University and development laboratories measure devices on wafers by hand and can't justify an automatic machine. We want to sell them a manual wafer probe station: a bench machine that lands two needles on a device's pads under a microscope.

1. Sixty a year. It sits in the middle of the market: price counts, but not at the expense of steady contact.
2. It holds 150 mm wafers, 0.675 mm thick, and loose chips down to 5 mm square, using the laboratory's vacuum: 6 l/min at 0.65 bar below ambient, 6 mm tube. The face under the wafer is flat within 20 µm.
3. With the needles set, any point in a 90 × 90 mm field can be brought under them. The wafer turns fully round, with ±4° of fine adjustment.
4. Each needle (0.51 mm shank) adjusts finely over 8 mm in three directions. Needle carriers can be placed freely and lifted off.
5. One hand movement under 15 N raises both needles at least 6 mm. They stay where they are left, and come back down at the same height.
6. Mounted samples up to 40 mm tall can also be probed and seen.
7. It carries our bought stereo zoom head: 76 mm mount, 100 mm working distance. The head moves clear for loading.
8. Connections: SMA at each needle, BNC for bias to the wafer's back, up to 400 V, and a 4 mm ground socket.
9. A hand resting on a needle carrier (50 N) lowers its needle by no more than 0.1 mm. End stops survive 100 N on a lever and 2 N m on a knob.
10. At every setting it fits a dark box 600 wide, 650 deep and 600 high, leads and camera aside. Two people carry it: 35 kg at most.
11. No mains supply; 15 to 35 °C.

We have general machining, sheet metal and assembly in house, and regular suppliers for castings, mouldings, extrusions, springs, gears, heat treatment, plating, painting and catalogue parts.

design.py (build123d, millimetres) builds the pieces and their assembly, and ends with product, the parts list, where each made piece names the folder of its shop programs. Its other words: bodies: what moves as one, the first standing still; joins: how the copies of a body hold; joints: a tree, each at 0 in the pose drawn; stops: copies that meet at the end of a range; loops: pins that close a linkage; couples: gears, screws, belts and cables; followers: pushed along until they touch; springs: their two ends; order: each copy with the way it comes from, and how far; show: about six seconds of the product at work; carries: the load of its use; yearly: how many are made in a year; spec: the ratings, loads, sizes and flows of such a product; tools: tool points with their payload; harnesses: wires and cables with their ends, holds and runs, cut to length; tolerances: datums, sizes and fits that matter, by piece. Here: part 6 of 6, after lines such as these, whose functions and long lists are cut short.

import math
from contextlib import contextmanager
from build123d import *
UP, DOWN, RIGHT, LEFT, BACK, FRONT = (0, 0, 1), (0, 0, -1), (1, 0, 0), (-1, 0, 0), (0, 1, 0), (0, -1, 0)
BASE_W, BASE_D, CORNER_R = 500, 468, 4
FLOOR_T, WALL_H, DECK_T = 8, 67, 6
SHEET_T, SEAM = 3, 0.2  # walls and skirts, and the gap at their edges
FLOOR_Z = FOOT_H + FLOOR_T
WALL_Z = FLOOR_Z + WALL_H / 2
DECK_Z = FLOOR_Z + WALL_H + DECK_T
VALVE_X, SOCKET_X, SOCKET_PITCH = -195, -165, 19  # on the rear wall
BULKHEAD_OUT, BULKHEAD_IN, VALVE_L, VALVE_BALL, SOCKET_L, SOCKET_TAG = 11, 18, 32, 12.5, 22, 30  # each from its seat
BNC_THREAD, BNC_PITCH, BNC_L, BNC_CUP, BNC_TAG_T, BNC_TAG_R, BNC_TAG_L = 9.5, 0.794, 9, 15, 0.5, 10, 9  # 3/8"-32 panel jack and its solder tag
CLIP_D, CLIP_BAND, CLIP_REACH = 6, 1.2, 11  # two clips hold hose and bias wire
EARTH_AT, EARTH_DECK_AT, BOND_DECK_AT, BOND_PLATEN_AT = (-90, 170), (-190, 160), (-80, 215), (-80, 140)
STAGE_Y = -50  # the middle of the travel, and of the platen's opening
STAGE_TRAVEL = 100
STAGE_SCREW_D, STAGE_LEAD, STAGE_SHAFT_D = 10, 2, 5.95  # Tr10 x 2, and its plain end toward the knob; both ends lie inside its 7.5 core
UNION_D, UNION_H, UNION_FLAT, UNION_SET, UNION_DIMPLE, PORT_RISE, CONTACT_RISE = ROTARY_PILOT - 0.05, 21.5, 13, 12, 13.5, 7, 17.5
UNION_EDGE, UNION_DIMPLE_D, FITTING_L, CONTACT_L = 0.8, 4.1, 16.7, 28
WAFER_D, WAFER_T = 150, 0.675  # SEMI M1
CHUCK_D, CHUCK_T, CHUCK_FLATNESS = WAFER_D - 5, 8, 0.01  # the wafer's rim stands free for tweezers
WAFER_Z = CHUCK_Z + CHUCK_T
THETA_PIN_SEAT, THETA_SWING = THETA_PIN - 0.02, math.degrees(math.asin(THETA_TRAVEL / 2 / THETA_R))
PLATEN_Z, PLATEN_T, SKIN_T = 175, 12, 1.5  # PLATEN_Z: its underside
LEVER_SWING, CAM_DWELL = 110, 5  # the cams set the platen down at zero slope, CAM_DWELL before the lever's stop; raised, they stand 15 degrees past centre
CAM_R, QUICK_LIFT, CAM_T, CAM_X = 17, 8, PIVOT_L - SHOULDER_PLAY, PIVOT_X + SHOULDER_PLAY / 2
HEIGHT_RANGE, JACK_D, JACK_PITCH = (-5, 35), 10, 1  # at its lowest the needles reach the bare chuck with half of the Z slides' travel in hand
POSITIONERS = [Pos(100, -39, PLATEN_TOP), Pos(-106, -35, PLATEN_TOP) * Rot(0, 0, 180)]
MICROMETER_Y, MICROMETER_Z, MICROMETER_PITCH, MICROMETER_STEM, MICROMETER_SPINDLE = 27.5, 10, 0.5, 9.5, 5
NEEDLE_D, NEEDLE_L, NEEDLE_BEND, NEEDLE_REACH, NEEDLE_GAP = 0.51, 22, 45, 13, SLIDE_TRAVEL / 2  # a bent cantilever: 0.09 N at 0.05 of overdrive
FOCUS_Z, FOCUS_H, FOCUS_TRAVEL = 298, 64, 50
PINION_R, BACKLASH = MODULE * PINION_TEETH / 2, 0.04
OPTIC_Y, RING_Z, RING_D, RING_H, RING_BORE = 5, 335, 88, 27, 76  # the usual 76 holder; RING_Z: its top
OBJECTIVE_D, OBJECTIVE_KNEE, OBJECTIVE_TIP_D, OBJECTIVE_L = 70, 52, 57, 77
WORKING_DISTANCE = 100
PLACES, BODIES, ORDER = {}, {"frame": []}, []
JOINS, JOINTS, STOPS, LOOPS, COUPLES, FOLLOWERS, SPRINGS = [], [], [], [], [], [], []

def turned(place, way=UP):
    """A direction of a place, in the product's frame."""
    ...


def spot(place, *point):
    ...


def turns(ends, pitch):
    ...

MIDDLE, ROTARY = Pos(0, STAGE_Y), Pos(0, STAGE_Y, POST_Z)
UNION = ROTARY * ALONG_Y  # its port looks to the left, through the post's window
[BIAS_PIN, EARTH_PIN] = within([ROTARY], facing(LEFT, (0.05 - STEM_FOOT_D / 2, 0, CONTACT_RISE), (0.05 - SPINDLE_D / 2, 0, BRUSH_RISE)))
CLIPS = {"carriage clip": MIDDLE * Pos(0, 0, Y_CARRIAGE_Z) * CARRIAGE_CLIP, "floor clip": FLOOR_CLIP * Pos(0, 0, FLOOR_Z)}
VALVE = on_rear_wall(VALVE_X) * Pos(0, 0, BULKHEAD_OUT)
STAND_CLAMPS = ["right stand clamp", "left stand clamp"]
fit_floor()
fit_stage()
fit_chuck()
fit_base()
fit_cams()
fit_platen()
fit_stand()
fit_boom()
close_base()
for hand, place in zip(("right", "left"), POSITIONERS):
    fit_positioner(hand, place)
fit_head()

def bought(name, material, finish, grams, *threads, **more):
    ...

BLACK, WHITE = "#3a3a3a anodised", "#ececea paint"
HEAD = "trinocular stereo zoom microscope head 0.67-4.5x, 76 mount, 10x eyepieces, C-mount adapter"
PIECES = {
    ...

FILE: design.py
    "Needle": {"bought": f"tungsten probe needle {NEEDLE_D} x {NEEDLE_L}, bent {NEEDLE_BEND} degrees", "material": "tungsten", "finish": "steel"},
    # Microscope head
    "Head body": bought(HEAD, "aluminium", WHITE, 560),
    "Objective housing": bought(HEAD, "aluminium", "black paint", 300),
    "Zoom lens": bought(HEAD, "glass", "clear", 2),
    "Inclining prism": bought(HEAD, "glass", "clear", 16),
    "Erecting prism": bought(HEAD, "glass", "clear", 15),
    "Eyepiece cover": bought(HEAD, "aluminium", "black paint", 100),
    "Eyepiece": bought(HEAD, "aluminium", "black paint", 70),
    "Eye lens": bought(HEAD, "glass", "clear", 5),
    "Camera adapter": bought(HEAD, "aluminium", BLACK, 95),
    "Adapter screw": bought(HEAD, "stainless steel", "stainless steel", 1),
    "Zoom knobs": bought(HEAD, "ABS", "black plastic", 55),
    "Path rod": bought(HEAD, "steel", "black paint", 8),
}

# Vacuum: 6 l/min at 0.65 bar under ambient from an outside pump, through valve, hose, union and stem to the chuck. Shut, the valve vents the chuck.
# Chuck bias: 1 A from an outside instrument at the BNC jack, by coax, insulated for 500 V. The chuck lies open to the touch: over 42 V only in an interlocked dark box.
# The screen ends on a second sprung pin, which earths post, spindle and carrier, so that a fault there trips the instrument.
# Ground: green socket to floor plate, deck and the BNC's shell, and on from the deck to the platen.
INSIDE_REAR = BASE_D / 2 - SOCKET_TAG  # where the ground socket's tag ends
HARNESSES = [
    {
        "name": "Chuck lines",
        "after": "Earth screw-1",
        "ends": {
            "union": {"on": "Union fitting-1", "by": "fitting", "at": spot(UNION, 0, UNION_FLAT + FITTING_L, PORT_RISE), "out": LEFT},
            "contact": {"on": "Bias contact-1", "by": "solder", "at": spot(BIAS_PIN, 0, 0, CONTACT_L), "out": LEFT},
            "brush": {"on": "Earth contact-1", "by": "solder", "at": spot(EARTH_PIN, 0, 0, CONTACT_L), "out": LEFT},
            "tails": {"by": "strip", "body": "stage y", "at": spot(ROTARY, -62, 2, 20), "along": [0.6, -0.6, 0.5]},
            "bulkhead": {"on": "Bulkhead-1", "by": "fitting", "at": [VALVE_X, BASE_D / 2 - BULKHEAD_IN, WALL_Z], "out": FRONT},
            "socket": {"on": "Bias socket-1", "by": "solder", "at": [SOCKET_X, BASE_D / 2 - BNC_CUP, WALL_Z], "out": FRONT},
        },
        "holds": {name: {"by": f"Hose clip-{k}", "at": spot(place, 0, 0, CLIP_D / 2 + CLIP_BAND), "along": turned(place, BACK)} for k, (name, place) in enumerate(CLIPS.items(), 1)},
        "runs": [
            ["union", 55, "carriage clip"],
            ["contact", 31, "tails"],
            ["brush", 31, "tails"],
            ["tails", 33, "carriage clip"],
            ["carriage clip", 255, [-69, 60, 70], [-65, 120, 45], [-100, 130, 28], "floor clip"],
            ["floor clip", 135, [-185, 145, 35], "bulkhead"],
            ["floor clip", 120, [-167, 145, 35], "socket"],
        ],
        "wires": [["BIAS", "tails.1", "contact.1", "AWG26 red PTFE 600 V", 1], ["GND", "tails.2", "brush.1", "AWG22 green-yellow PTFE"]],
        "cables": [
            {"kind": "PU hose 4x2.5", "d": 4, "from": "bulkhead", "to": "union"},
            {"kind": "RG316 coax", "d": 2.5, "from": "socket", "to": "tails", "cores": [["BIAS", "1", "1", "white", 1], ["GND", "2", "2", "screen", 1]]},
        ],
    },
    {
        "name": "Ground",
        "after": "Earth screw-2",
        "ends": {
            "socket": {"on": "Ground socket contact-1", "by": "solder", "at": [SOCKET_X + SOCKET_PITCH, INSIDE_REAR, WALL_Z], "out": FRONT},
            "shell": {"on": "Bias socket tag-1", "by": "solder", "at": [SOCKET_X, BASE_D / 2 - SHEET_T - BNC_TAG_L, WALL_Z - BNC_TAG_R], "out": FRONT},
            "floor": {"on": "Earth screw-1", "by": "ring M4", "at": [*EARTH_AT, FLOOR_Z], "out": LEFT, "row": UP},
            "deck": {"on": "Earth screw-2", "by": "ring M4", "at": [*EARTH_DECK_AT, DECK_Z - DECK_T], "out": RIGHT, "row": DOWN},
        },
        "runs": [["socket", 80, "floor"], ["socket", 80, "deck"], ["socket", 45, "shell"]],
        "wires": [["GND", "socket.1", f"{stud}.1", "0.75 mm2 green-yellow"] for stud in ("floor", "deck", "shell")],
    },
    {
        "name": "Platen bond",
        "after": "Earth screw-4",
        "ends": {
            "platen": {"on": "Earth screw-3", "by": "ring M4", "at": [*BOND_PLATEN_AT, PLATEN_Z], "out": BACK, "row": DOWN},
            "deck": {"on": "Earth screw-4", "by": "ring M4", "at": [*BOND_DECK_AT, DECK_Z], "out": FRONT, "row": UP},
        },
        "runs": [["platen", 150, "deck"]],
        "wires": [["GND", "deck.1", "platen.1", "0.75 mm2 green-yellow silicone"]],
    },
]

PLATEN_SET, STAND_SET = -3, 20  # their heights for a bare wafer
[AT_HEIGHT] = turns([PLATEN_SET], JACK_PITCH)
NEEDLES_DOWN = {f"{hand} z micrometer": turns([WAFER_T - NEEDLE_GAP - PLATEN_SET], MICROMETER_PITCH)[0] for hand in ("right", "left")}  # onto the wafer
[IN_FOCUS] = turns([WAFER_Z + WAFER_T + WORKING_DISTANCE + OBJECTIVE_L - RING_Z - STAND_SET], 2 * math.pi * PINION_R)
LOADING, NEXT_DIE = turns([-STAGE_TRAVEL / 2, 30], STAGE_LEAD)
OVER_NEEDLES = sum(place.position.Y for place in POSITIONERS) / 2 - OPTIC_Y

product = {
    "name": "manual wafer probe station",
    "yearly": 60,
    "pieces": PIECES,
    "bodies": BODIES,
    "joins": JOINS,
    "joints": JOINTS,
    "stops": STOPS,
    "loops": LOOPS,
    "couples": COUPLES,
    "followers": FOLLOWERS,
    "springs": SPRINGS,
    "harnesses": HARNESSES,
    "order": ORDER,
    "tools": [{"on": "Chuck-1", "at": [0, STAGE_Y, WAFER_Z], "payload_kg": 1}],
    "carries": [{"on": ["Chuck-1"], "newtons": 10}, {"on": ["Platen skin-1"], "newtons": 50}],
    "tolerances": {"Chuck": {"general": "ISO 2768-mK", "datums": [[0, CHUCK_D / 4, 0]], "features": [{"at": [0, CHUCK_D / 4, CHUCK_T], "place": CHUCK_FLATNESS / 2, "ra": 0.4}]}},
    "show": [
        {"move": {"lever": LEVER_SWING, "vacuum valve": 90}, "seconds": 1},
        {"move": {"y knob": LOADING, "chuck lock": 360, "height knob": 3600}, "seconds": 0.8},
        {"move": {"vacuum valve": 0, "y knob": 0, "x knob": NEXT_DIE, "chuck": 90, "stand lock": 180, **dict.fromkeys(STAND_CLAMPS, 180)}, "seconds": 1.2},
        {"move": {"chuck lock": 0, "stand height": STAND_SET, "stand": OVER_NEEDLES, "focus knob": -IN_FOCUS, "zoom": 150, "height knob": AT_HEIGHT}, "seconds": 1},
        {"move": {"stand lock": 0, **dict.fromkeys(STAND_CLAMPS, 0), "theta micrometer": 2160, "x knob": 0}, "seconds": 0.7},
        {"move": {"right x micrometer": 2160, "right y micrometer": -1440, "left x micrometer": -2160, "left y micrometer": -1440}, "seconds": 0.6},
        {"move": {"lever": 0, "focus knob": IN_FOCUS, "zoom": 0}, "seconds": 1},
        {"move": NEEDLES_DOWN, "seconds": 0.5},
    ],
    "spec": {
        "grams": 27000,
        "size": [531, 575, 467],
        "loads": [{"joint": "lever", "newtons": 100}, *[{"joint": f"{name} knob", "newton_metres": 2} for name in ("x", "y", "height", "focus")]],  # a hand's full force at a stop
        "wafer": WAFER_D,
        "mates": [["Chuck-1", f"wafer chuck {WAFER_D}"]],
        "flows": [{"of": "vacuum", "bar": 0.65, "in": spot(VALVE, 0, 0, 45), "out": [0, STAGE_Y, WAFER_Z - 0.5], "open": {"vacuum valve": 0}, "shut": {"vacuum valve": 90}, "bore": 0.8}],
        "work": [
            {"drive": "x knob", "by": "finger", "out": "stage x", "travel": STAGE_TRAVEL},
            {"drive": "y knob", "by": "finger", "out": "stage y", "travel": STAGE_TRAVEL},
            {"drive": "theta micrometer", "by": "finger", "out": "theta", "travel": 2 * THETA_SWING},
            {"drive": "lever", "by": "hand", "out": "quick lift", "travel": QUICK_LIFT},
            {"drive": "height knob", "by": "hand", "out": "platen", "travel": HEIGHT_RANGE[1] - HEIGHT_RANGE[0]},
            {"drive": "focus knob", "by": "hand", "out": "focus", "travel": FOCUS_TRAVEL},
        ],
    },
}
